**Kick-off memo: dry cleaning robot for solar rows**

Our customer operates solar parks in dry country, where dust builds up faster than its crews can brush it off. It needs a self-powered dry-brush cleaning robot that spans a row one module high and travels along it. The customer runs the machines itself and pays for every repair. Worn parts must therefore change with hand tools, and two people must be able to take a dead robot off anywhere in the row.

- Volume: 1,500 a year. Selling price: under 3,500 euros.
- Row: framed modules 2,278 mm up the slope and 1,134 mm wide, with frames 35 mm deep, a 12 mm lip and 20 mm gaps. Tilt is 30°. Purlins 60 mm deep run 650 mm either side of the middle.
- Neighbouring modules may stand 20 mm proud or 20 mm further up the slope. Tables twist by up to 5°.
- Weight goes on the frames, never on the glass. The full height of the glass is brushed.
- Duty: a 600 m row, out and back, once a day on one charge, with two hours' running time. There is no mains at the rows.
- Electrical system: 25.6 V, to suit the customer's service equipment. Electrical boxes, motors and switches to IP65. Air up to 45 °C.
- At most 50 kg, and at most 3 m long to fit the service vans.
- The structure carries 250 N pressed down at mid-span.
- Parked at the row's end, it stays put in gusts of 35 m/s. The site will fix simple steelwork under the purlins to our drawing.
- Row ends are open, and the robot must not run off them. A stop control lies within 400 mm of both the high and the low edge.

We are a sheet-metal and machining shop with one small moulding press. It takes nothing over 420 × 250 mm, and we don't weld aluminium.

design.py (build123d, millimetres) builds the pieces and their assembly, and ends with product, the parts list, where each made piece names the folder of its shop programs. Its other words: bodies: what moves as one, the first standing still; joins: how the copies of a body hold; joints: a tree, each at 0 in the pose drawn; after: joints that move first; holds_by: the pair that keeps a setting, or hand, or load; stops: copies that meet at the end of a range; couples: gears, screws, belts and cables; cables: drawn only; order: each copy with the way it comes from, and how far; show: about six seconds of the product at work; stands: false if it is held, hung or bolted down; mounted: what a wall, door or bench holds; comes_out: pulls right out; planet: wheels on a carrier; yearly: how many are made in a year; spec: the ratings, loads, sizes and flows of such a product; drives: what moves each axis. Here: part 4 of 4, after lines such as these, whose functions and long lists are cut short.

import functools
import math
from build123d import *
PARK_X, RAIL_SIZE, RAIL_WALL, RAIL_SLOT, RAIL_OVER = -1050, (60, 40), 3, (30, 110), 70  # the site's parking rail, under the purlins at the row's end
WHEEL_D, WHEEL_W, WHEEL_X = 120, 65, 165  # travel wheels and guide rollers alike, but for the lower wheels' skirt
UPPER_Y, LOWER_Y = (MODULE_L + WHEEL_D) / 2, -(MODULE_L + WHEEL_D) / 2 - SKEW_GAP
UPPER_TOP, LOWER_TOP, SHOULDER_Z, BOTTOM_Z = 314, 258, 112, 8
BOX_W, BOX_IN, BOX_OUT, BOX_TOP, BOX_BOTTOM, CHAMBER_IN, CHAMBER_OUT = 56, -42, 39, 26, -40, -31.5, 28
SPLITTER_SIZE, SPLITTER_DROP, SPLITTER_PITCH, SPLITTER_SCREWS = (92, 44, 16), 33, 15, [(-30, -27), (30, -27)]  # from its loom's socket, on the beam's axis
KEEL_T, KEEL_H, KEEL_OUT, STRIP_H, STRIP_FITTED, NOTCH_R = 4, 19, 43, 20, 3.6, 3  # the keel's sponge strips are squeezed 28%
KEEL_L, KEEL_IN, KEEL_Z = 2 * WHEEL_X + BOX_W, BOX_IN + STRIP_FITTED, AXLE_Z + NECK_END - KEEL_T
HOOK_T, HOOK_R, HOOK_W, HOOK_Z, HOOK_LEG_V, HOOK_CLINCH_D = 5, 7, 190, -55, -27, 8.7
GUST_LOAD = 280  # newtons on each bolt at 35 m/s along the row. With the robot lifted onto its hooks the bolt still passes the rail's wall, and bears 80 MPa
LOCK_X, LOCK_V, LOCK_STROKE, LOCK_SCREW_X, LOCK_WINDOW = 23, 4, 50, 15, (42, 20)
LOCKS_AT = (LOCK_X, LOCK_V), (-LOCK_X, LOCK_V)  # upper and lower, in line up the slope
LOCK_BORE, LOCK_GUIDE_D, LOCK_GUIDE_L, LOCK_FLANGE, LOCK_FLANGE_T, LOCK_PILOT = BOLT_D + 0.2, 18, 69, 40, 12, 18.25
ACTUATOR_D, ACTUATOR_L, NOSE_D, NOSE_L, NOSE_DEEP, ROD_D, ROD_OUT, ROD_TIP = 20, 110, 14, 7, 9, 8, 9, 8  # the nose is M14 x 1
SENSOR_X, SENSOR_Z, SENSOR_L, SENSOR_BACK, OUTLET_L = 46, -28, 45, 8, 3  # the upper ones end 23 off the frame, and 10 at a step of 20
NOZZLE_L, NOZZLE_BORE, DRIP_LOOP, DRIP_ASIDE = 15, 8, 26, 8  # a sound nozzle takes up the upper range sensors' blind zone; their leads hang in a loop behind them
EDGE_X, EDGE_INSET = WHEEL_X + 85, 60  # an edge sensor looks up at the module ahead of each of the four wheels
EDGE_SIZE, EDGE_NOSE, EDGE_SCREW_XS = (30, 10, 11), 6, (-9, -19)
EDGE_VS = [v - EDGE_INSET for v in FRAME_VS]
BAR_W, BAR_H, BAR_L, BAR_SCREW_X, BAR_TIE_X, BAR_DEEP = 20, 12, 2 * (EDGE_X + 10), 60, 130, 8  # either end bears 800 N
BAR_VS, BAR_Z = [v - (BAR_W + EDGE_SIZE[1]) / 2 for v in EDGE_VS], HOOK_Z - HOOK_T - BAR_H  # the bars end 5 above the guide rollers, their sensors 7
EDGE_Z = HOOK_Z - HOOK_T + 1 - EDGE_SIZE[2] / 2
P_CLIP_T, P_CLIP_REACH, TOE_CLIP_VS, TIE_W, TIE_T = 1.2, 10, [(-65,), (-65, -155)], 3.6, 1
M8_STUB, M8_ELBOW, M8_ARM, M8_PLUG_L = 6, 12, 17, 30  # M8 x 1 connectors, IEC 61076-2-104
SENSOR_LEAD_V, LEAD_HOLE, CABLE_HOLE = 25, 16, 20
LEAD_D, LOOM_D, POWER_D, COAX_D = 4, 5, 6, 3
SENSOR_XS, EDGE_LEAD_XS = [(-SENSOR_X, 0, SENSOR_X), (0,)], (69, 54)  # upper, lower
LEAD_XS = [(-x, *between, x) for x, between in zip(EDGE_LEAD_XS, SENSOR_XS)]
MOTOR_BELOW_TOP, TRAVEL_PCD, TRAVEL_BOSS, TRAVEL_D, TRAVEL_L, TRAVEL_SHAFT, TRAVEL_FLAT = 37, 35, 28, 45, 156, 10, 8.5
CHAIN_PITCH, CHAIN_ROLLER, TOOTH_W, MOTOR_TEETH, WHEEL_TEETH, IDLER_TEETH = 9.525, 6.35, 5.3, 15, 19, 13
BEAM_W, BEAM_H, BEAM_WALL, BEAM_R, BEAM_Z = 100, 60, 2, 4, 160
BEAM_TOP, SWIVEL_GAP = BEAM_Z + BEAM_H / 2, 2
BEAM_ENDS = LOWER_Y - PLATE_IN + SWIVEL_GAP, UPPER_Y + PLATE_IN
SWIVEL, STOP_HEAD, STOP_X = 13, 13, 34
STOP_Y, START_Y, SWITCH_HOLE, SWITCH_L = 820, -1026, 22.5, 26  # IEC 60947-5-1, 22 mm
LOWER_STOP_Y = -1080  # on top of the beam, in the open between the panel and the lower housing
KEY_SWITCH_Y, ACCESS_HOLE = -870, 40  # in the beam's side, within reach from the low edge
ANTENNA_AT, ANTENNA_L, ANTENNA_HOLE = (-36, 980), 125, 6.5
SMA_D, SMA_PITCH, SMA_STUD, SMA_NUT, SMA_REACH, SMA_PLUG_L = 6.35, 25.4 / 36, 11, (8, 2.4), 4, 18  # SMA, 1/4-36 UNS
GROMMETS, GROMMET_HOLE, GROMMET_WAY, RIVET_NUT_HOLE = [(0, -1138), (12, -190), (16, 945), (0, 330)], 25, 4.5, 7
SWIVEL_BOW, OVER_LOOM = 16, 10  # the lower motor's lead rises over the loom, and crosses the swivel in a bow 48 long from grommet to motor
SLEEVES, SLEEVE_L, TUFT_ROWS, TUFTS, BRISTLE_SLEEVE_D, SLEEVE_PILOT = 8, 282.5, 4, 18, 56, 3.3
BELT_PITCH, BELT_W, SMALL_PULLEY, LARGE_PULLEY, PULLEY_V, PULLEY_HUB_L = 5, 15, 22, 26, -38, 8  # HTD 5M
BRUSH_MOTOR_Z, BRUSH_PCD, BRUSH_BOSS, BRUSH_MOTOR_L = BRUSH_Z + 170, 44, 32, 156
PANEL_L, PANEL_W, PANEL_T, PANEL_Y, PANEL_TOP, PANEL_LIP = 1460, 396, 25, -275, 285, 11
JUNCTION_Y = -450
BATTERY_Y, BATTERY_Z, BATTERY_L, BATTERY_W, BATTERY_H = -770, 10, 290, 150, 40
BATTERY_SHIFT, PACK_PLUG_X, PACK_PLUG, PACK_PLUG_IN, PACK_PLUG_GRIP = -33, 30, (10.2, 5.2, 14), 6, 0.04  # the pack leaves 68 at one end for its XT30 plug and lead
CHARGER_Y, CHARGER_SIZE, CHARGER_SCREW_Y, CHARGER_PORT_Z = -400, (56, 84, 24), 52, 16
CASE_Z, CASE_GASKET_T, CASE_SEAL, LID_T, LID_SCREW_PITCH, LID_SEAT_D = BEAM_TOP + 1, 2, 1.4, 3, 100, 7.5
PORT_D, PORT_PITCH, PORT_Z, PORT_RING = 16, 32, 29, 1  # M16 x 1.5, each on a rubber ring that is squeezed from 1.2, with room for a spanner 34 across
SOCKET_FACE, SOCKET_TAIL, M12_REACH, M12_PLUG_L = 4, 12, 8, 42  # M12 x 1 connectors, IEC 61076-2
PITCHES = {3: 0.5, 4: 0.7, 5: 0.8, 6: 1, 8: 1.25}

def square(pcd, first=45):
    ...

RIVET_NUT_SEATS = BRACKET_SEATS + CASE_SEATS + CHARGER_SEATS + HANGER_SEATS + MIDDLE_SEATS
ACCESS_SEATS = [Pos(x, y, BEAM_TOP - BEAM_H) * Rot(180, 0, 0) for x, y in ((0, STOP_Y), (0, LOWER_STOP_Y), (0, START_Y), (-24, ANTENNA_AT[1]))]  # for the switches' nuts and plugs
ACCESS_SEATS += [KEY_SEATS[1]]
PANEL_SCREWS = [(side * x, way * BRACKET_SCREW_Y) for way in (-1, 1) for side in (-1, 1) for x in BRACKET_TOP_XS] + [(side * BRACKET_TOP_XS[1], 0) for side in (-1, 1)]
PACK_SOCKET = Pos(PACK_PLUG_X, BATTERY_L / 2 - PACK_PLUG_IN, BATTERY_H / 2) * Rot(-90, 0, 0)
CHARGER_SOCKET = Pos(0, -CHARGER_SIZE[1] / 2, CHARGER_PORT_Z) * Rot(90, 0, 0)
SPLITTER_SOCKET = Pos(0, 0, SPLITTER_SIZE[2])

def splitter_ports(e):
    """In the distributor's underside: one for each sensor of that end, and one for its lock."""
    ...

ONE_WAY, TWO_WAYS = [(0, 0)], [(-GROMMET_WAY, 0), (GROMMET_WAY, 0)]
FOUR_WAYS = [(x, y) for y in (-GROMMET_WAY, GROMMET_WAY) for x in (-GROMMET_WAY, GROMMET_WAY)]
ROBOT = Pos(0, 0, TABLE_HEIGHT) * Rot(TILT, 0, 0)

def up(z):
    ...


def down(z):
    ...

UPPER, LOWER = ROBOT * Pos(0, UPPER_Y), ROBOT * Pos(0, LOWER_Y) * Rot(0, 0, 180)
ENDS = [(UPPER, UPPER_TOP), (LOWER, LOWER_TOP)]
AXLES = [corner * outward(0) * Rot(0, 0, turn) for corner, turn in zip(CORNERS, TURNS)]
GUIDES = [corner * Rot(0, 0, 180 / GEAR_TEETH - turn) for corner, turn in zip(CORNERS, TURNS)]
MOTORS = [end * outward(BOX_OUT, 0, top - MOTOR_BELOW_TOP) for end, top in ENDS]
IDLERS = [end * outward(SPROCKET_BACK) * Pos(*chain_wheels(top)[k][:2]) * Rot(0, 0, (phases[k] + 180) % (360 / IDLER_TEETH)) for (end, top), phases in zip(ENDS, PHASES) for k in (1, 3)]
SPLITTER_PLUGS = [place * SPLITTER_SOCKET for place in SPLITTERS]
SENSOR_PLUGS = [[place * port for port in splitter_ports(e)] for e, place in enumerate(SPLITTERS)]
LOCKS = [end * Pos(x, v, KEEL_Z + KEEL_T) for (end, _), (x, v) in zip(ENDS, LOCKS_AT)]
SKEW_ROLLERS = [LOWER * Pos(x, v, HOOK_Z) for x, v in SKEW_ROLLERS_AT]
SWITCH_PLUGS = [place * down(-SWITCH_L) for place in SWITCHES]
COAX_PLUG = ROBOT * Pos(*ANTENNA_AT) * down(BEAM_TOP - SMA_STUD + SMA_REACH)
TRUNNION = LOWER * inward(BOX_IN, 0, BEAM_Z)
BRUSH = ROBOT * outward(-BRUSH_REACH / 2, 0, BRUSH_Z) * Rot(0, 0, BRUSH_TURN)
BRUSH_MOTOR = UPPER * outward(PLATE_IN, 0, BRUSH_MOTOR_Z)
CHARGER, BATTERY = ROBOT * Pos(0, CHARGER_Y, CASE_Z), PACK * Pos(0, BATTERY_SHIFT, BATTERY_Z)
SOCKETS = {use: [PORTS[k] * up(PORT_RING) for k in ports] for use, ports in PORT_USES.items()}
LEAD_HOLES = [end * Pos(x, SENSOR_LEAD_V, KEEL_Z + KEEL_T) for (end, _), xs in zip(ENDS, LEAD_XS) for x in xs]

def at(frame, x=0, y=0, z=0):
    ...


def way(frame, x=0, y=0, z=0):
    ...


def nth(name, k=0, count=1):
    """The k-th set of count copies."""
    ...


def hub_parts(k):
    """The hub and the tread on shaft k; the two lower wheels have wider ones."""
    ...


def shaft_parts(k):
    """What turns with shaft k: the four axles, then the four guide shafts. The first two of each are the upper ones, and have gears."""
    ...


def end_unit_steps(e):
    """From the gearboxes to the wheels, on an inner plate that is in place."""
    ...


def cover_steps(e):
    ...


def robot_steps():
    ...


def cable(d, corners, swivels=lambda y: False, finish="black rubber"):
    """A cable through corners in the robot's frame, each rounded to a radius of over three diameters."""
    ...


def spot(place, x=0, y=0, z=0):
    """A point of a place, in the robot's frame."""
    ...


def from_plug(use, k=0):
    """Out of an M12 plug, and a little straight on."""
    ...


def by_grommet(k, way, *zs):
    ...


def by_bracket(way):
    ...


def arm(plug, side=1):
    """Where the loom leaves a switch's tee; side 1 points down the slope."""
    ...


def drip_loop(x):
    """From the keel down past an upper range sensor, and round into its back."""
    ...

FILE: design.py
def end_leads(e):
    """From the distributor's plugs: through the keel to each sensor, the edge sensors' leads clipped along toe and bar, and in a loop to the lock."""
    toe, bar, (lock_x, _) = HOOK_Z - HOOK_T - P_CLIP_T - LEAD_D / 2, BAR_VS[e] + (BAR_W + LEAD_D) / 2, LOCKS_AT[e]
    plug_v, plug_z, outlet = BOX_OUT - SPLITTER_SIZE[2] / 2, BEAM_Z - SPLITTER_DROP - M8_PLUG_L, KEEL_Z + KEEL_T + LOCK_FLANGE_T + ACTUATOR_L + OUTLET_L
    edge_outlet = EDGE_X + EDGE_NOSE - EDGE_SIZE[0] - OUTLET_L
    along_bar = [(edge_outlet - 50, bar, toe), (edge_outlet - 15, EDGE_VS[e], EDGE_Z), (edge_outlet, EDGE_VS[e], EDGE_Z)]
    ports = [port.position.X for port in splitter_ports(e)]
    lock_port = ports.pop(len(ports) // 2 - e)
    routes = [[(lock_port, plug_v, plug_z), (lock_port, plug_v, plug_z - 20), (-lock_x, LOCK_V, plug_z - 20), (-lock_x, LOCK_V, outlet + 16), (lock_x, LOCK_V, outlet + 16), (lock_x, LOCK_V, outlet)]]
    for port, x in zip(ports, LEAD_XS[e]):
        to_sensor = drip_loop(x) if abs(x) == SENSOR_X else [(x, SENSOR_LEAD_V, SENSOR_Z), (x, SENSOR_BACK + OUTLET_L, SENSOR_Z)]
        to_edge = [(x, SENSOR_LEAD_V, toe), (x, bar, toe), *[(math.copysign(reach, x), v, z) for reach, v, z in along_bar]]
        routes.append([(port, plug_v, plug_z), (port, plug_v, plug_z - 12), (x, SENSOR_LEAD_V, 30), *(to_sensor if x in SENSOR_XS[e] else to_edge)])
    return [cable(LEAD_D, [spot(ENDS[e][0], *corner) for corner in route], lambda y: y < BEAM_ENDS[0]) for route in routes]


END_NAMES = "Upper", "Lower"
BRUSH_STUBS = "Brush stub-1", "Lower brush stub-1"
BEAM_GROMMETS = ["Grommet-1", *nth("Twin grommet", 0, 2), "Quad grommet-1"]
KEEL_GROMMETS = nth("Keel grommet", 0, len(LEAD_XS[0])), nth("Keel grommet", 0, len(LEAD_HOLES))[len(LEAD_XS[0]):]
KEEL_SEALS = ["Upper keel seal-1", "Sill seal-1", *nth("Corner seal", 0, 2)], ["Keel seal-1"]
LANES_Y, LANE_Z, PORT_LEVEL, CHARGER_LEVEL, JUNCTION_Z = GROMMETS[3][1] + 90, BEAM_Z - 21, CASE_Z + PORT_Z, CASE_Z + CHARGER_PORT_Z, PANEL_TOP - 14
TEE_X, TEE_Z = SWITCH_L + M8_ELBOW - BEAM_W / 2, BEAM_TOP - SWITCH_L - M8_ELBOW  # the looms' lanes behind the switches in the beam's side and top
UPPER_MOTOR_Z, LOWER_MOTOR_Z, MOTOR_OUTLET = UPPER_TOP - MOTOR_BELOW_TOP, LOWER_TOP - MOTOR_BELOW_TOP, BOX_OUT - TRAVEL_L - 4
WHEEL_JOINTS = ["upper wheels", "upper second wheel", "lower wheels", "lower second wheel"]
ROLLER_JOINTS = ["upper left roller", "upper right roller", "lower right roller", "lower left roller"]
IDLER_JOINTS = ["upper left idler", "upper right idler", "lower right idler", "lower left idler"]
SKEW_JOINTS = ["right skew roller", "left skew roller"]
LOCK_JOINTS = ["upper lock", "lower lock"]
CARRIERS = ["chassis", "chassis", "lower unit", "lower unit"]
UP_SLOPE = way(ROBOT, y=1)
CHAIN_RATIO, BELT_RATIO = WHEEL_TEETH / MOTOR_TEETH, LARGE_PULLEY / SMALL_PULLEY
SHEET, BAR, PROFILE, STAINLESS = "aluminium 5052-H32", "aluminium 6061-T6", "aluminium 6063-T6", "stainless steel 303"
TABLE = "solar table with two 2278 x 1134 modules"
TRAVEL_MOTOR = "planetary gear motor 45 mm IP65, 24 V 3.2 A, 139:1, 43 rpm, 10 N m, with encoder and spring-applied brake"
BRUSH_GEAR_MOTOR = "planetary gear motor 56 mm IP65, 24 V 2.2 A, 14:1, 230 rpm, 1.6 N m"
SOLAR_PANEL = "framed solar panel 17 V 100 W, 1460 x 396 x 25"
STOP_BUTTON = "emergency stop button 22 mm IP65, 40 mm head, twist release, 1 NC, M8 connector"
BONDED_SEAL = "bonded seal M5, 5.7 x 10 x 1"
FLANGE_UNIT = "self-aligning flange bearing unit KFL002, shaft 15"
IDLER = "idler sprocket 06B-1, 13 teeth, on a sealed ball bearing with a wide inner ring, bore 6.2"
SKEW_ROLLER = "stud-type guide roller 40 x 36, polyurethane tyre, sealed ball bearings, M8"
LOCK_ACTUATOR = "tubular linear actuator 20 mm IP65, 24 V 0.25 A, 60 N, 25 mm/s, stroke 50, self-locking, with rod eye, end switches, potentiometer and lead"
SPLITTER_NAMES = [f"potted distributor, one M12 and {len(places)} M8 sockets, IP67" for places in SENSOR_PLUGS]
CODINGS = {  # no plug fits a socket of another use
    "Battery": "M12 L-coded, 16 A", "Charger": "M12 T-coded, 12 A", "Travel": "M12 Y-coded hybrid, 4 x 6 A and 4 signals", "Brush": "M12 A-coded, 4 pins, 4 A",
    "Upper loom": "M12 A-coded, 12 pins, 1.5 A", "Lower loom": "M12 A-coded, 17 pins, 1.5 A", "Antenna": "coaxial 50 ohms, M12 coupling"}


def made(names, material, finish, **more):
    return {name: {"folder": name.lower().replace(" ", "_"), "material": material, "finish": finish, **more} for name in names}


def standard(size, *names):
    return {name: {"bought": size, "finish": "stainless steel"} for name in names}


def unit(name, sold_as, material, finish, grams, **more):
    return {name: {"bought": sold_as, "material": material, "finish": finish, "grams": grams, **more}}


def threads(d, pitch, places, z0, z1, male=False):
    return [{"male": male, "d": d, "pitch": pitch, "from": [x, y, z0], "to": [x, y, z1]} for x, y in places]


def cross_thread(d, start, end):
    return [{"male": False, "d": d, "pitch": PITCHES[d], "from": start, "to": end}]


def connector_thread(d, seat, length, male):
    """The fine thread of an M8 or M12 connector, along its seat's z."""
    return [{"male": male, "d": d, "pitch": 1, "from": at(seat), "to": at(seat, z=length)}]


def connectors(use, coding):
    socket = threads(PORT_D, 1.5, ON_AXIS, 0, -SOCKET_TAIL, True) + connector_thread(12, up(SOCKET_FACE), -M12_REACH - 1, False)
    return {**unit(f"{use} socket", f"panel socket {coding}, IP67, M16 x 1.5, with lead", "brass", "chrome", 24, threads=socket),
            **unit(f"{use} plug", f"moulded cable plug {coding}, IP67", "TPU", "black plastic", 16, threads=connector_thread(12, Pos(), -M12_REACH, True))}


def splitter_threads(e):
    ports = [thread for port in splitter_ports(e) for thread in connector_thread(8, port, -M8_STUB - 0.5, False)]
    return threads(4, 0.7, SPLITTER_SCREWS, 0, 10) + connector_thread(12, SPLITTER_SOCKET, -M12_REACH - 1, False) + ports


def geared(newton_metres, amperes, most_amperes, rpm, ratio, efficiency):
    """What a gear motor gives behind its chain or belt. Its bridge limits the current, which sets the peak."""
    rated = efficiency * newton_metres * ratio
    return {"rated": round(rated, 1), "peak": round(rated * most_amperes / amperes, 1), "speed": round(6 * rpm / ratio)}


def copies_in(steps):
    return [copy for step in steps for copy in (copies_in(step["steps"]) if "group" in step else step["put"]) if not copy.startswith("@")]


ROBOT_STEPS = robot_steps()
ARRAY = ["Table-1", "Parking rail-1", *nth("Module frame", 0, 2), *nth("Module glass", 0, 2), *nth("Module cells", 0, 2)]
MOVERS = {
    **{name: shaft_parts(k) for k, name in enumerate(WHEEL_JOINTS + ROLLER_JOINTS)},
    **{f"{name.lower()} motor": [f"{piece}-{e + 1}" for piece in ("Travel motor shaft", "Motor sprocket", "Sprocket set screw")] for e, name in enumerate(END_NAMES)},
    "brush": ["Brush core-1", *BRUSH_STUBS, "Brush pulley-1", "Pulley set screw-2", *nth("Bristle sleeve", 0, SLEEVES), *nth("Sleeve screw", 0, SLEEVES),
              *[copy for name in ("Core plug", "Spring pin", "Flange unit ring", "Ring set screw") for copy in nth(name, 0, 2)]],
    "brush motor": ["Brush motor shaft-1", "Motor pulley-1", "Pulley set screw-1"],
    **{name: nth("Idler sprocket", k) for k, name in enumerate(IDLER_JOINTS)},
    **{name: nth("Skew roller", k) for k, name in enumerate(SKEW_JOINTS)},
    **{name: nth("Lock rod", e) + nth("Lock bolt", e) + nth("Lock pin", e) for e, name in enumerate(LOCK_JOINTS)},
}
MOVING = [copy for copies in MOVERS.values() for copy in copies]
SWIVELLING = ["Lower inner plate-1", "Trunnion-1", "Circlip-1", *nth("Trunnion screw", 0, 4), *nth("Stop screw", 0, 2), *nth("Stop nut", 0, 2),
              *copies_in(end_unit_steps(1) + cover_steps(1))]
ROW_END = 1150  # the robot is rolled on and off here
ROLLING = math.pi * WHEEL_D / 360
PARK_TURN = round(PARK_X / ROLLING)
ON_AXIS = [(0, 0)]
SWITCH_THREAD = threads(22, 1, ON_AXIS, -14, -0.5, True) + connector_thread(8, down(-SWITCH_L), M8_STUB, True)
SENSOR_THREAD = threads(12, 1, ON_AXIS, 0, SENSOR_L - 1, True)
M8_PLUG_THREAD = connector_thread(8, Pos(), M8_STUB + 0.5, False)

product = {
    "name": "Solar panel cleaning robot",
    "yearly": 1500,
    "pieces": {
        **made(["Beam"], PROFILE, "white paint"),
        **made(["Beam plug", "Gearbox", "Brush core"], PROFILE, "aluminium"),
        **made(["Trunnion", "Plate spacer", "Core plug", "Hub bush", "Sensor bar"], BAR, "aluminium"),
        **made(["Lock guide"], BAR, "aluminium", threads=threads(NOSE_D, 1, ON_AXIS, LOCK_FLANGE_T, LOCK_FLANGE_T - NOSE_DEEP)),
        **made(["Upper inner plate", "Lower inner plate", "Upper outer plate", "Lower outer plate", "Upper keel", "Lower keel", "Upper hook", "Lower hook",
                "Brush hanger", "Left bracket", "Right bracket", "Middle bracket", "Battery lid", "Box lid"], SHEET, "aluminium"),
        **made(["Upper axle", "Lower axle", "Guide shaft", "Upper sleeve", "Lower sleeve", "Guide sleeve", "End cap", "Brush stub", "Lower brush stub", "Lock bolt"], STAINLESS, "stainless steel"),
        **made(["Wheel sprocket", "Motor sprocket"], "sintered steel", "blackened steel"),
        **made(["Gear lid"], "stainless steel 304", "stainless steel"),
        **made(["Wheel hub", "Lower wheel hub"], "PA6-GF30", "black plastic"),
        **made(["Wheel tread", "Lower wheel tread"], "TPU", "#a9aca6 plastic"),
        **made(["Roller tread"], "TPU", "#231f20 plastic"),
        **made(["Upper cover", "Lower cover"], "ASA", "white plastic"),
        **made(["Upper gasket", "Lower gasket", "Motor collar", "Box gasket", "Battery gasket", "Battery pad"], "foam", "black rubber"),  # closed-cell EPDM sponge
        **made(["Control box", "Battery box"], "PC V0", "grey plastic"),
        **made(["Controller board"], "FR4", "green plastic"),
        **unit("Table", TABLE, "galvanised steel", "zinc steel", 32000, prop=True),
        **unit("Parking rail", TABLE, "galvanised steel", "zinc steel", 11000, prop=True),
        **unit("Module frame", TABLE, "aluminium", "aluminium", 3000),
        **unit("Module glass", TABLE, "glass", "white paint", 24000, prop=True),
        **unit("Module cells", TABLE, "silicon", "#34466e paint", 1000, prop=True),
        **unit("Travel motor", TRAVEL_MOTOR, "steel and zinc", "grey zinc steel", 1000, threads=threads(4, 0.7, square(TRAVEL_PCD), 0, -8)),
        **unit("Travel motor shaft", TRAVEL_MOTOR, "steel C45", "steel", 18),
        **unit("Brush motor", BRUSH_GEAR_MOTOR, "steel and zinc", "grey zinc steel", 1550, threads=threads(5, 0.8, square(BRUSH_PCD, 0), 0, -10)),
        **unit("Brush motor shaft", BRUSH_GEAR_MOTOR, "steel C45", "steel", 35),
        **unit("Lock actuator", LOCK_ACTUATOR, "aluminium", "aluminium", 95, threads=threads(NOSE_D, 1, ON_AXIS, 0, -NOSE_L, True)),
        **unit("Lock rod", LOCK_ACTUATOR, "stainless steel", "stainless steel", 28),
        **unit("Mitre gear", "mitre gear module 2, 24 teeth, hardened teeth, finish bored 15 E7, keyway 5, faced to 16", "steel C45", "blackened steel", 105),  # greased
        **unit("Upper chain", "roller chain 06B-1, nickel plated, 116 pitches", "steel", "steel", 453),
        **unit("Lower chain", "roller chain 06B-1, nickel plated, 104 pitches", "steel", "steel", 405),
        **unit("Idler sprocket", IDLER, "steel C45", "zinc steel", 38),
        **unit("Idler bush", IDLER, "bearing steel 100Cr6", "steel", 16),
        **unit("Skew roller", SKEW_ROLLER, "TPU", "#231f20 plastic", 75),
        **unit("Skew stud", SKEW_ROLLER, "stainless steel", "stainless steel", 52, threads=threads(8, 1.25, ON_AXIS, 0, -16, True)),
        **unit("Belt", "timing belt HTD 5M, 15 wide, endless, 460 long", "rubber CR", "black rubber", 28),
        **unit("Motor pulley", "timing pulley HTD 5M, 22 teeth, bore 12", "aluminium", "aluminium", 40, threads=cross_thread(5, [6, 0, 4], [13, 0, 4])),
        **unit("Brush pulley", "timing pulley HTD 5M, 26 teeth, bore 15", "aluminium", "aluminium", 55, threads=cross_thread(5, [7.5, 0, 4], [14.5, 0, 4])),
        **unit("Flange unit", FLANGE_UNIT, "zinc", "zinc steel", 65),
        **unit("Flange unit ring", FLANGE_UNIT, "stainless steel", "steel", 35, threads=cross_thread(4, [0, 7.5, 16.5], [0, 11, 16.5])),
        **unit("Bristle sleeve", "roller brush segment 140 x 50 x 282.5, soft antistatic nylon bristles 0.15", "nylon bristles", "#1d1d20 plastic", 262),
        **unit("Swivel bush", "flanged plain bush 30 x 34 x 26, flange 42, plastic", "filled pa6 with solid lubricant", "dark grey plastic", 9),
        **unit("Thrust washer", "thrust washer 42 x 66 x 1.5, plastic", "filled pa6 with solid lubricant", "dark grey plastic", 4),
        **unit("Circlip", "shaft circlip DIN 471 30 x 1.5, groove 28.6 x 1.6", "stainless spring steel 301", "stainless steel", 3, flexible=True),
        **unit("Keel seal", "self-adhesive EPDM sponge strip 20 x 5, 950 long", "foam", "black rubber", 14),
        **unit("Upper keel seal", "self-adhesive EPDM sponge strip 20 x 5, 555 long", "foam", "black rubber", 8),
        **unit("Sill seal", "self-adhesive EPDM sponge strip 12 x 5, 274 long", "foam", "black rubber", 2.5),
        **unit("Corner seal", "self-adhesive EPDM sponge strip 12 x 5, 22 long", "foam", "black rubber", 0.2),
        **unit("V-ring", "V-ring seal V-20A", "rubber NBR", "black rubber", 2),
        **unit("Gear key", "parallel key DIN 6885 A 5 x 5 x 12", "stainless steel", "steel", 2),
        **unit("Sprocket key", "parallel key DIN 6885 A 5 x 5 x 12", "stainless steel", "steel", 2),
        **unit("Hub key", "parallel key DIN 6885 A 5 x 5 x 25", "stainless steel", "steel", 5),
        **unit("Gear shim", "shim ring DIN 988 15 x 21 x 2", "stainless steel", "steel", 3),
        **unit("Sprocket shim", "shim ring DIN 988 15 x 21 x 2", "stainless steel", "steel", 3),
        **unit("Idler washer", "large washer ISO 7093 M6 x 18", "stainless steel", "stainless steel", 3),
        **unit("Floor bush", "flanged compression limiter M5, 5.4 x 8 x 4, flange 12 x 1", "stainless steel", "stainless steel", 1.6),
        **unit("Spring pin", "spring pin ISO 8752 5 x 50", "stainless steel", "stainless steel", 5),
        **unit("Lock pin", "spring pin ISO 8752 2 x 10", "stainless steel", "stainless steel", 0.16),
        **unit("Rivet nut", "blind rivet nut M5, flat head, sheet 0.5-3", "stainless steel", "stainless steel", 2, threads=threads(5, 0.8, ON_AXIS, -6.5, -12)),
        **unit("Grommet", "split rubber grommet, hole 25, wall 2, one lead of 6", "rubber EPDM", "black rubber", 4),
        **unit("Twin grommet", "split rubber grommet, hole 25, wall 2, two leads of 5 to 6", "rubber EPDM", "black rubber", 4),
        **unit("Quad grommet", "split rubber grommet, hole 25, wall 2, four leads of 3 to 6", "rubber EPDM", "black rubber", 3),
        **unit("Bracket grommet", "split rubber grommet, hole 25, wall 3, two leads of 6", "rubber EPDM", "black rubber", 4),
        **unit("Keel grommet", "split rubber grommet, hole 16, wall 4, one lead of 4", "rubber EPDM", "black rubber", 2),
        **unit("Plate grommet", "split rubber grommet, hole 20, wall 5, one lead of 5", "rubber EPDM", "black rubber", 2),
        **unit("Trunnion bung", "split rubber cable bung, bore 18, one lead of 5", "rubber EPDM", "black rubber", 4),
        **unit("P-clip", "nylon P-clip 4 mm, 10 wide, M4, black", "PA6", "black plastic", 0.55, flexible=True),
        **unit("Cable tie", "cable tie 3.6 x 100, UV-stable", "PA6", "black plastic", 0.35, flexible=True),
        **unit("Flank vent", "snap-in hooded filter vent 48 x 48, hole 25, wall 3", "PA6", "#dfe2e0 plastic", 8),
        **unit("Blanking grommet", "blind rubber grommet 40 x 2", "rubber EPDM", "black rubber", 6),
        **unit("Panel frame", SOLAR_PANEL, "aluminium", "aluminium", 1100, threads=threads(5, 0.8, PANEL_SCREWS, -PANEL_T, 10 - PANEL_T)),
        **unit("Panel laminate", SOLAR_PANEL, "glass", "white paint", 3400),
        **unit("Panel cells", SOLAR_PANEL, "silicon", "#141c55 paint", 210),
        **unit("Junction box", SOLAR_PANEL, "PC", "black plastic", 90),
        **unit("Battery", "LiFePO4 battery pack 25.6 V 12 Ah, flat, with protection board, thermistor, 20 A fuse and XT30 socket", "lithium cells", "dark blue plastic", 2600),
        **unit("Pack plug", "battery plug XT30U, 2 poles, 15 A, 30 A peak", "PA6", "yellow plastic", 1.2),
        **unit("Charger", "potted MPPT step-up solar charger 17 V to 29.2 V, 100 W, M12 S-coded inlet", "aluminium", "black paint", 220,
               threads=connector_thread(12, CHARGER_SOCKET, -M12_REACH - 1, False)),
        **{name: entry for use, coding in CODINGS.items() for name, entry in connectors(use, coding).items()},
        **unit("Panel plug", "moulded cable plug M12 S-coded, 12 A, IP67", "TPU", "black plastic", 16, threads=connector_thread(12, Pos(), -M12_REACH, True)),
        **unit("Sensor plug", "moulded cable plug M8, 5 pins, straight, IP67", "TPU", "black plastic", 5, threads=connector_thread(8, Pos(), -M8_STUB, True)),
        **unit("Splitter plug", "moulded cable plug M12 A-coded, 12 pins, straight, IP67", "TPU", "black plastic", 16, threads=connector_thread(12, Pos(), -M12_REACH, True)),
        **unit("Switch plug", "moulded tee plug M8, 3 pins, 3 A, IP67", "TPU", "black plastic", 6, threads=M8_PLUG_THREAD),
        **unit("Vent", "membrane vent M16 x 1.5, IP68", "PA6", "black plastic", 4, threads=threads(PORT_D, 1.5, ON_AXIS, 0, -8, True)),
        **unit("Socket ring", "sealing ring for M16 threads, 16 x 20 x 1.2", "rubber EPDM", "black rubber", 0.2),
        **unit("Stop button", STOP_BUTTON, "PA6", "grey plastic", 30, threads=SWITCH_THREAD),
        **unit("Stop button head", STOP_BUTTON, "PA6", "red plastic", 14),
        **unit("Key switch", "key switch 22 mm IP65, 24 V 3 A, M8 connector", "zinc", "chrome", 55, threads=SWITCH_THREAD),
        **unit("Start button", "push button 22 mm IP67, 24 V 3 A, M8 connector", "stainless steel", "stainless steel", 40, threads=SWITCH_THREAD),
        **unit("Switch nut", "panel nut M22 x 1", "brass", "chrome", 5, threads=threads(22, 1, ON_AXIS, 0, 4)),
        **unit("Antenna", "stub antenna 868 MHz, 125 long, on an SMA bulkhead jack", "TPE", "black plastic", 18, threads=threads(SMA_D, SMA_PITCH, ON_AXIS, -SMA_STUD, -0.5, True)),
        **unit("Antenna nut", "SMA panel nut 1/4-36", "brass", "chrome", 0.5, threads=threads(SMA_D, SMA_PITCH, ON_AXIS, 0, SMA_NUT[1])),
        **unit("Coax plug", "SMA crimp plug for RG174, straight", "brass", "chrome", 3, threads=threads(SMA_D, SMA_PITCH, ON_AXIS, 0, SMA_REACH + 0.5)),
        **unit("Range sensor", "ultrasonic range sensor M12 x 1 IP67, 24 V, 20 to 200 mm, with lead", "stainless steel", "stainless steel", 25, threads=SENSOR_THREAD),
        **unit("Upper range sensor", "ultrasonic range sensor M12 x 1 IP67 with sound nozzle, 24 V, 5 to 100 mm, with lead", "stainless steel", "stainless steel", 30,
               threads=threads(12, 1, ON_AXIS, -NOZZLE_L, SENSOR_L - 1, True)),
        **unit("Edge sensor", "miniature ultrasonic sensor 30 x 10 x 11 IP67, 24 V, 20 to 200 mm, with lead", "PBT", "black plastic", 6),
        **unit("End sensor", "magnetic proximity sensor M12 x 1 IP67, 24 V, range 60 mm, with lead", "stainless steel", "stainless steel", 25, threads=SENSOR_THREAD),
        **unit("Sensor nut", "panel nut M12 x 1", "stainless steel", "stainless steel", 4, threads=threads(12, 1, ON_AXIS, 0, 4)),
        **unit("Upper splitter", SPLITTER_NAMES[0], "PBT", "black plastic", 95, threads=splitter_threads(0)),
        **unit("Lower splitter", SPLITTER_NAMES[1], "PBT", "black plastic", 90, threads=splitter_threads(1)),
        **unit("Bonded seal ring", BONDED_SEAL, "stainless steel", "stainless steel", 0.3),
        **unit("Bonded seal lip", BONDED_SEAL, "rubber EPDM", "black rubber", 0.02),
        **standard("BEARING 6002", "Bearing inner ring", "Bearing outer ring"),
        # Screws and set screws that go into tapped holes are bought with a locking patch
        **standard("ISO7380 M4x6", "Gear lid screw", "Clip screw"), **standard("ISO7380 M3x16", "Edge sensor screw"), **standard("ISO10642 M5x16", "Bar screw"),
        **standard("ISO7380 M4x10", "Face screw", "Top screw", "Travel motor screw", "Splitter screw"),
        **standard("ISO7380 M5x12", "Outer spacer screw", "Outer gearbox screw", "Brush motor screw", "Panel screw"),
        **standard("ISO7380 M5x16", "Inner spacer screw", "Inner gearbox screw", "Keel screw", "Bracket screw", "Charger screw", "Hanger screw", "Lock screw"),
        **standard("ISO7380 M5x20", "Box screw"),
        **standard("ISO7380 M6x16", "Hook screw"), **standard("ISO7380 M6x20", "Unit screw"), **standard("ISO7380 M6x30", "Idler screw"),
        **standard("ISO7380 M8x16", "Beam screw"), **standard("ISO7380 M8x20", "Plate screw"),

        **standard("ISO10642 M5x12", "Trunnion screw"), **standard("ISO10642 M6x16", "End screw"), **standard("ISO4762 M8x16", "Stop screw"),
        **standard("ISO4026 M3x8", "Sprocket set screw"), **standard("ISO4026 M4x4", "Ring set screw"), **standard("ISO4026 M5x8", "Pulley set screw"),
        **standard("TAPPING 2.9x9.5", "Board screw"), **standard("TAPPING 4.2x9.5", "Sleeve screw"), **standard("TAPPING 4.2x13", "Lid screw"),
        **standard("ISO7040 M6", "Idler nut", "Unit nut"), **standard("ISO7040 M8", "Stop nut", "Skew nut"), **standard("ISO2338 4x12", "Dowel"),
        **standard("STANDOFF M4x25", "Cover standoff"), **standard("CLINCH M4", "Clinch nut"), **standard("CLINCH M6", "Hook nut"),
    },
    "bodies": {
        "array": ARRAY,
        "chassis": [copy for copy in copies_in(ROBOT_STEPS) if copy not in MOVING and copy not in SWIVELLING],
        "lower unit": [copy for copy in SWIVELLING if copy not in MOVING],
        **MOVERS,
    },
    "joins": [
        *[[f"Rivet nut-{k + 1}", "Beam-1", "crimp"] for k in range(len(RIVET_NUT_SEATS))],
        *[[copy, "Beam-1", "snap"] for copy in BEAM_GROMMETS + nth("Blanking grommet", 0, len(ACCESS_SEATS))],
        *[[copy, "Beam plug-2", "press"] for copy in nth("Swivel bush", 0, 2)],
        *[[copy, f"{name} keel-1", "snap"] for name, copies in zip(END_NAMES, KEEL_GROMMETS) for copy in copies],
        *[[copy, f"{name} keel-1", "press"] for e, name in enumerate(END_NAMES) for copy in nth("Hook nut", e, 4)],
        *[[copy, f"{name}-1", "glue"] for k, name in enumerate(("Control box", "Battery box")) for copy in nth("Floor bush", k, 4)],
        *[[copy, "Lower cover-1", "snap"] for copy in nth("Flank vent", 0, 2)],
        *[[copy, f"Sensor bar-{e + 1}", "tie"] for e in range(2) for copy in nth("Cable tie", e, 2)],
        ["Bracket grommet-1", "Middle bracket-1", "snap"],
        ["Trunnion bung-1", "Trunnion-1", "press"],
        ["Pack plug-1", "Battery-1", "press"],
        ["Plate grommet-1", "Upper inner plate-1", "snap"],
        ["Circlip-1", "Trunnion-1", "snap"],
        ["Battery pad-1", "Battery lid-1", "glue"],
        *[[f"Core plug-{k}", copy, "glue"] for k in (1, 2) for copy in ("Brush core-1", BRUSH_STUBS[k - 1])],
        *[[copy, f"{name} outer plate-1", "press"] for e, name in enumerate(END_NAMES) for copy in nth("Cover standoff", e, 4) + nth("Clinch nut", e, 2)],
        *[[copy, f"{name} inner plate-1", "glue"] for e, name in enumerate(END_NAMES) for copy in (f"{name} gasket-1", f"Motor collar-{e + 1}")],
        *[[copy, f"{name} keel-1", "glue"] for name, copies in zip(END_NAMES, KEEL_SEALS) for copy in copies],
        *[[copy, f"Gearbox-{k + 1}", "press"] for k in range(4) for copy in nth("Dowel", k, 2)],
        *[[copy, shaft_parts(k)[0], "press"] for k in range(8) for copy in nth("Bearing inner ring", k, 2)],
        *[[f"V-ring-{k + 1}", shaft_parts(k)[1], "press"] for k in range(8)],  # stretched onto the sleeve
        *[[hub_parts(k)[0], f"Hub bush-{k + 1}", "overmould"] for k in range(8)],
        *[[*hub_parts(k)[::-1], "overmould"] for k in range(8)],
        *[[copy, "Brush core-1", "press"] for copy in nth("Spring pin", 0, 2)],
        *[[f"Lock pin-{k}", f"Lock bolt-{k}", "press"] for k in (1, 2)],
        # Cells are laminated between glass and backsheet by the panels' makers
        *[[f"Module cells-{k}", f"Module glass-{k}", "glue"] for k in (1, 2)],
        *[[copy, "Panel laminate-1", "glue"] for copy in ("Panel cells-1", "Junction box-1")],
    ],
    "joints": [
        # The robot runs the whole row, of which two modules are drawn. It lies loose on the frames, and yaws a little when one end runs ahead
        {"name": "travel", "type": "slide", "on": "array", "moves": "chassis", "at": at(UPPER), "axis": [1, 0, 0], "range": [-1250, ROW_END], "comes_out": True},
        # Nothing locks the swivel: the lower wheels turn it as the table twists. On this flat table it can only swing once the robot is off the row
        {"name": "swivel", "type": "hinge", "on": "chassis", "moves": "lower unit", "at": at(TRUNNION), "axis": UP_SLOPE, "range": [-SWIVEL, SWIVEL], "holds_by": "load",
         "after": {"upper wheels": int(ROW_END / ROLLING)}},
        *[{"name": name, "type": "hinge", "on": on, "moves": name, "at": at(axle), "axis": UP_SLOPE} for name, on, axle in zip(WHEEL_JOINTS, CARRIERS, AXLES)],
        *[{"name": name, "type": "hinge", "on": on, "moves": name, "at": at(guide), "axis": way(ROBOT, z=1)} for name, on, guide in zip(ROLLER_JOINTS, CARRIERS, GUIDES)],
        *[{"name": name, "type": "hinge", "on": on, "moves": name, "at": at(idler), "axis": UP_SLOPE} for name, on, idler in zip(IDLER_JOINTS, CARRIERS, IDLERS)],
        *[{"name": name, "type": "hinge", "on": "lower unit", "moves": name, "at": at(stud), "axis": way(ROBOT, z=1)} for name, stud in zip(SKEW_JOINTS, SKEW_ROLLERS)],
        *[{"name": name, "type": "slide", "on": on, "moves": name, "at": at(lock), "axis": way(ROBOT, z=-1), "range": [0, LOCK_STROKE]} for name, on, lock in zip(LOCK_JOINTS, CARRIERS[1:3], LOCKS)],
        *[{"name": name, "type": "hinge", "on": on, "moves": name, "at": at(place), "axis": UP_SLOPE} for name, on, place in (
            ("upper motor", "chassis", MOTORS[0]), ("lower motor", "lower unit", MOTORS[1]), ("brush", "chassis", BRUSH), ("brush motor", "chassis", BRUSH_MOTOR))],
    ],
    "stops": [{"joint": "swivel", "at": side * SWIVEL, "between": [f"Stop screw-{k}", "Beam-1"]} for k, side in ((1, -1), (2, 1))],
    "couples": [
        # No planet gear: the wheels roll on the frames and carry the chassis along. The lower wheels and upper rollers drive it too
        {"follows": "travel", "drive": "upper wheels", "between": ["Module frame-2", "Wheel tread-1"], "friction": True, "planet": True, "ratio": ROLLING},
        *[{"follows": f"{name.lower()} motor", "drive": WHEEL_JOINTS[2 * e], "between": [f"Motor sprocket-{e + 1}", f"Wheel sprocket-{2 * e + 1}"], "belt": f"{name} chain-1"} for e, name in enumerate(END_NAMES)],
        *[{"follows": WHEEL_JOINTS[2 * e + 1], "drive": WHEEL_JOINTS[2 * e], "between": nth("Wheel sprocket", e, 2)[::-1], "belt": f"{name} chain-1"} for e, name in enumerate(END_NAMES)],
        *[{"follows": name, "drive": WHEEL_JOINTS[k // 2 * 2], "between": [f"Idler sprocket-{k + 1}", f"Wheel sprocket-{k // 2 * 2 + 1}"], "belt": f"{END_NAMES[k // 2]} chain-1", "crossed": True}
          for k, name in enumerate(IDLER_JOINTS)],
        *[{"follows": ROLLER_JOINTS[k], "drive": WHEEL_JOINTS[k], "ratio": -1, "between": [f"Mitre gear-{k + 3}", f"Mitre gear-{k + 1}"]} for k in range(2)],
        {"follows": "brush motor", "drive": "brush", "between": ["Motor pulley-1", "Brush pulley-1"], "belt": "Belt-1"},
    ],
    "drives": [
        *[{"joint": WHEEL_JOINTS[2 * e], "by": nth("Travel motor", e) + nth("Travel motor shaft", e), **geared(10, 3.2, 4.8, 43, CHAIN_RATIO, 0.9), "brake": True} for e in range(2)],
        {"joint": "brush", "by": ["Brush motor-1", "Brush motor shaft-1"], **geared(1.6, 2.2, 3.3, 230, BELT_RATIO, 0.95)},
        *[{"joint": name, "by": nth("Lock actuator", e) + nth("Lock rod", e), "rated": 60, "peak": 100, "speed": 25} for e, name in enumerate(LOCK_JOINTS)],
    ],
    # Supply rails
    #   Solar, 17 V 6 A: charging panel -> charger, 2 x 1.5 mm2.
    #   Battery, 25.6 V, 14 A peak: pack with its own 20 A fuse -> J1 -> 15 A fuse, 2 x 1.5 mm2; the charger feeds in at J2, 29.2 V 3.5 A.
    #   Switched, 25.6 V 1 A: through a 1.5 A fuse and the key switch; feeds the sensors and the 3.3 V 0.5 A converter for controller, radio and encoders.
    #   Stop loop, 25.6 V 0.55 A: from the switched rail through both stop buttons; feeds the coil of relay K1 and both brakes, which Q1 switches, with 10 V on its gate.
    #   Motor, 25.6 V, 13 A peak: through relay K1.
    # Loads and inputs
    #   Upper travel motor, 4.8 A peak: bridge U1, J5; its encoder and brake: J8; one hybrid cable, 4 x 0.5 + 4 x 0.14 mm2.
    #   Lower travel motor: bridge U2, J6; its encoder and brake: J9; the same cable.
    #   Brush motor, 3.3 A peak: bridge U3, J7, 2 x 0.75 mm2.
    #   Both lock actuators, 1 A peak together, only at a standstill: bridge U7, through both looms; a potentiometer in each tells where its bolt is.
    #   The brakes hold the wheels whenever K1 is off: parked, keyed off, stopped or with a flat battery. The bolts stay where they are without power.
    #   Upper loom, J10, 12 x 0.14 mm2: upper stop button, then the distributor with two range sensors, two edge sensors, the end sensor and the lock.
    #   Lower loom, J11, 12 x 0.14 mm2: key switch, start button, lower stop button, then the distributor with a range sensor, two edge sensors and the lock.
    #   An edge sensor that loses the module, or its lead, stops the travel 80 or more before its wheel reaches the edge, at any yaw. The end sensor finds the site's parking magnet.
    #   Antenna: radio U6, J12, RG174, which is plugged onto the antenna inside the beam.
    # Leads and looms are made and tested with their plugs on, and are drawn in before the grommets are closed. What each plug passes, as diameters:
    #   a loom's M12 plug, 15: the trunnion, 18, or the upper plate, 20, and the beam's grommet holes, 25; its tees stay in the beam;
    #   a sensor's M8 plug, 10: its own nuts, 11, and the keel, 16;
    #   the XT30, JST and SMA plugs on the sockets' leads, 13 at most: the boxes' ports, 14.5; the screw-terminal plugs are wired in the box.
    # The leads' slack isn't drawn
    "cables": [
        cable(POWER_D, from_plug("Panel") + [(0, from_plug("Panel")[1][1], JUNCTION_Z), (0, JUNCTION_Y - 35, JUNCTION_Z)]),
        cable(POWER_D, from_plug("Battery") + by_bracket(TWO_WAYS[1]) + from_plug("Battery", 1)[::-1]),
        cable(LEAD_D, [spot(SOCKETS["Battery"][1], z=-SOCKET_TAIL - run) for run in (0, 24)] + [spot(BATTERY * PACK_SOCKET, z=PACK_PLUG[2] + run) for run in (24, 0)]),
        *[cable(LEAD_D, [spot(place, z=-SOCKET_TAIL), spot(place, z=-SOCKET_TAIL - 10), spot(place * Pos(0, 0, -SOCKET_TAIL - 26))[:2] + (PORT_LEVEL - 8,)])
          for place in [SOCKETS["Travel"][1]] + [places[0] for places in SOCKETS.values()]],
        cable(POWER_D, from_plug("Charger") + by_bracket(TWO_WAYS[0]) + [(-20, CHARGER_Y + CHARGER_SIZE[1] / 2 + run, CHARGER_LEVEL) for run in (12, 0)]),
        cable(POWER_D, from_plug("Travel", 1) + by_grommet(1, TWO_WAYS[0], PORT_LEVEL, LANE_Z) + [(-28, CHARGER_Y, LANE_Z), (-28, START_Y - 40, LANE_Z)]
              + by_grommet(0, ONE_WAY[0], BEAM_Z + OVER_LOOM, LOWER_MOTOR_Z - SWIVEL_BOW)
              + [(0, y, LOWER_MOTOR_Z) for y in (GROMMETS[0][1] - SWIVEL_BOW, LOWER_Y - MOTOR_OUTLET)], lambda y: y < GROMMETS[0][1] - SWIVEL_BOW),
        cable(LOOM_D, from_plug("Lower loom") + by_grommet(1, TWO_WAYS[1], PORT_LEVEL, BEAM_Z) + [(TEE_X, BATTERY_Y, BEAM_Z), arm(SWITCH_PLUGS[2], -1)]),
        cable(LOOM_D, [arm(SWITCH_PLUGS[2]), (TEE_X, KEY_SWITCH_Y - 50, BEAM_Z), (0, START_Y + 50, TEE_Z), arm(SWITCH_PLUGS[3], -1)]),
        cable(LOOM_D, [arm(SWITCH_PLUGS[3]), arm(SWITCH_PLUGS[1], -1)]),
        cable(LOOM_D, [arm(SWITCH_PLUGS[1]), (0, LOWER_STOP_Y - 35, TEE_Z), (0, LOWER_STOP_Y - 75, BEAM_Z), spot(SPLITTER_PLUGS[1], z=M12_PLUG_L)], lambda y: y < BEAM_ENDS[0]),
        cable(COAX_D, from_plug("Antenna") + by_grommet(3, FOUR_WAYS[2], PORT_LEVEL + 8, TEE_Z) + [(ANTENNA_AT[0], LANES_Y, TEE_Z), (*ANTENNA_AT, TEE_Z), spot(COAX_PLUG, z=SMA_PLUG_L)]),
        cable(LOOM_D, from_plug("Upper loom") + by_grommet(3, FOUR_WAYS[0], PORT_LEVEL, LANE_Z) + [(0, STOP_Y - 120, LANE_Z), (0, STOP_Y - 60, TEE_Z), arm(SWITCH_PLUGS[0])]),
        cable(LOOM_D, [arm(SWITCH_PLUGS[0], -1), (0, 1000, TEE_Z), (0, 1060, BEAM_Z), spot(SPLITTER_PLUGS[0], z=M12_PLUG_L)]),
        cable(POWER_D, from_plug("Brush") + by_grommet(3, FOUR_WAYS[1], PORT_LEVEL, LANE_Z) + [(26, LANES_Y, LANE_Z), (26, STOP_Y + 40, LANE_Z)]
              + by_grommet(2, TWO_WAYS[0], LANE_Z, BRUSH_MOTOR_Z) + [(0, BEAM_ENDS[1] - BRUSH_MOTOR_L - 4, BRUSH_MOTOR_Z)]),
        cable(POWER_D, from_plug("Travel") + by_grommet(3, FOUR_WAYS[3], PORT_LEVEL + 8, TEE_Z) + [(34, LANES_Y, TEE_Z), (34, STOP_Y + 40, TEE_Z)]
              + by_grommet(2, TWO_WAYS[1], TEE_Z, 230) + [(10, 985, 268), (0, 1040, UPPER_MOTOR_Z), (0, UPPER_Y + MOTOR_OUTLET, UPPER_MOTOR_Z)]),
        *end_leads(0), *end_leads(1),
    ],
    "order": [
        {"put": ARRAY},
        {"group": "robot", "steps": ROBOT_STEPS},
        {"put": ["@robot"], "from": [1, 0, 0], "travel": ROW_END},
    ],
    "show": [
        {"move": {"upper wheels": PARK_TURN, "lower wheels": PARK_TURN, "brush": 5760}, "seconds": 5, "steady": True},
        {"move": {name: LOCK_STROKE for name in LOCK_JOINTS}, "seconds": 2, "steady": True},
    ],
    # The table is piled into the ground. The robot isn't fastened to it: it hangs on its upper rollers, and in a gale the hooks and the parking locks keep it on
    "stands": False,
    "mounted": ["Table-1", *nth("Module frame", 0, 2)],
    # IP65 holds for the two boxes, the motors and the switches; the end housings only keep dust out, and they and the beam drain
    "spec": {"grams": 39000 + 6000, "volts": 25.6, "run_hours": 2, "ip": 65,
             "loads": [{"on": "Beam-1", "newtons": 250, "way": way(ROBOT, z=-1), "at": at(ROBOT, 0, 0, BEAM_TOP)},
                       *[{"on": copy, "newtons": GUST_LOAD, "way": [1, 0, 0], "at": at(lock, z=-LOCK_GUIDE_L)} for copy, lock in zip(nth("Lock bolt", 0, 2), LOCKS)]]},
}
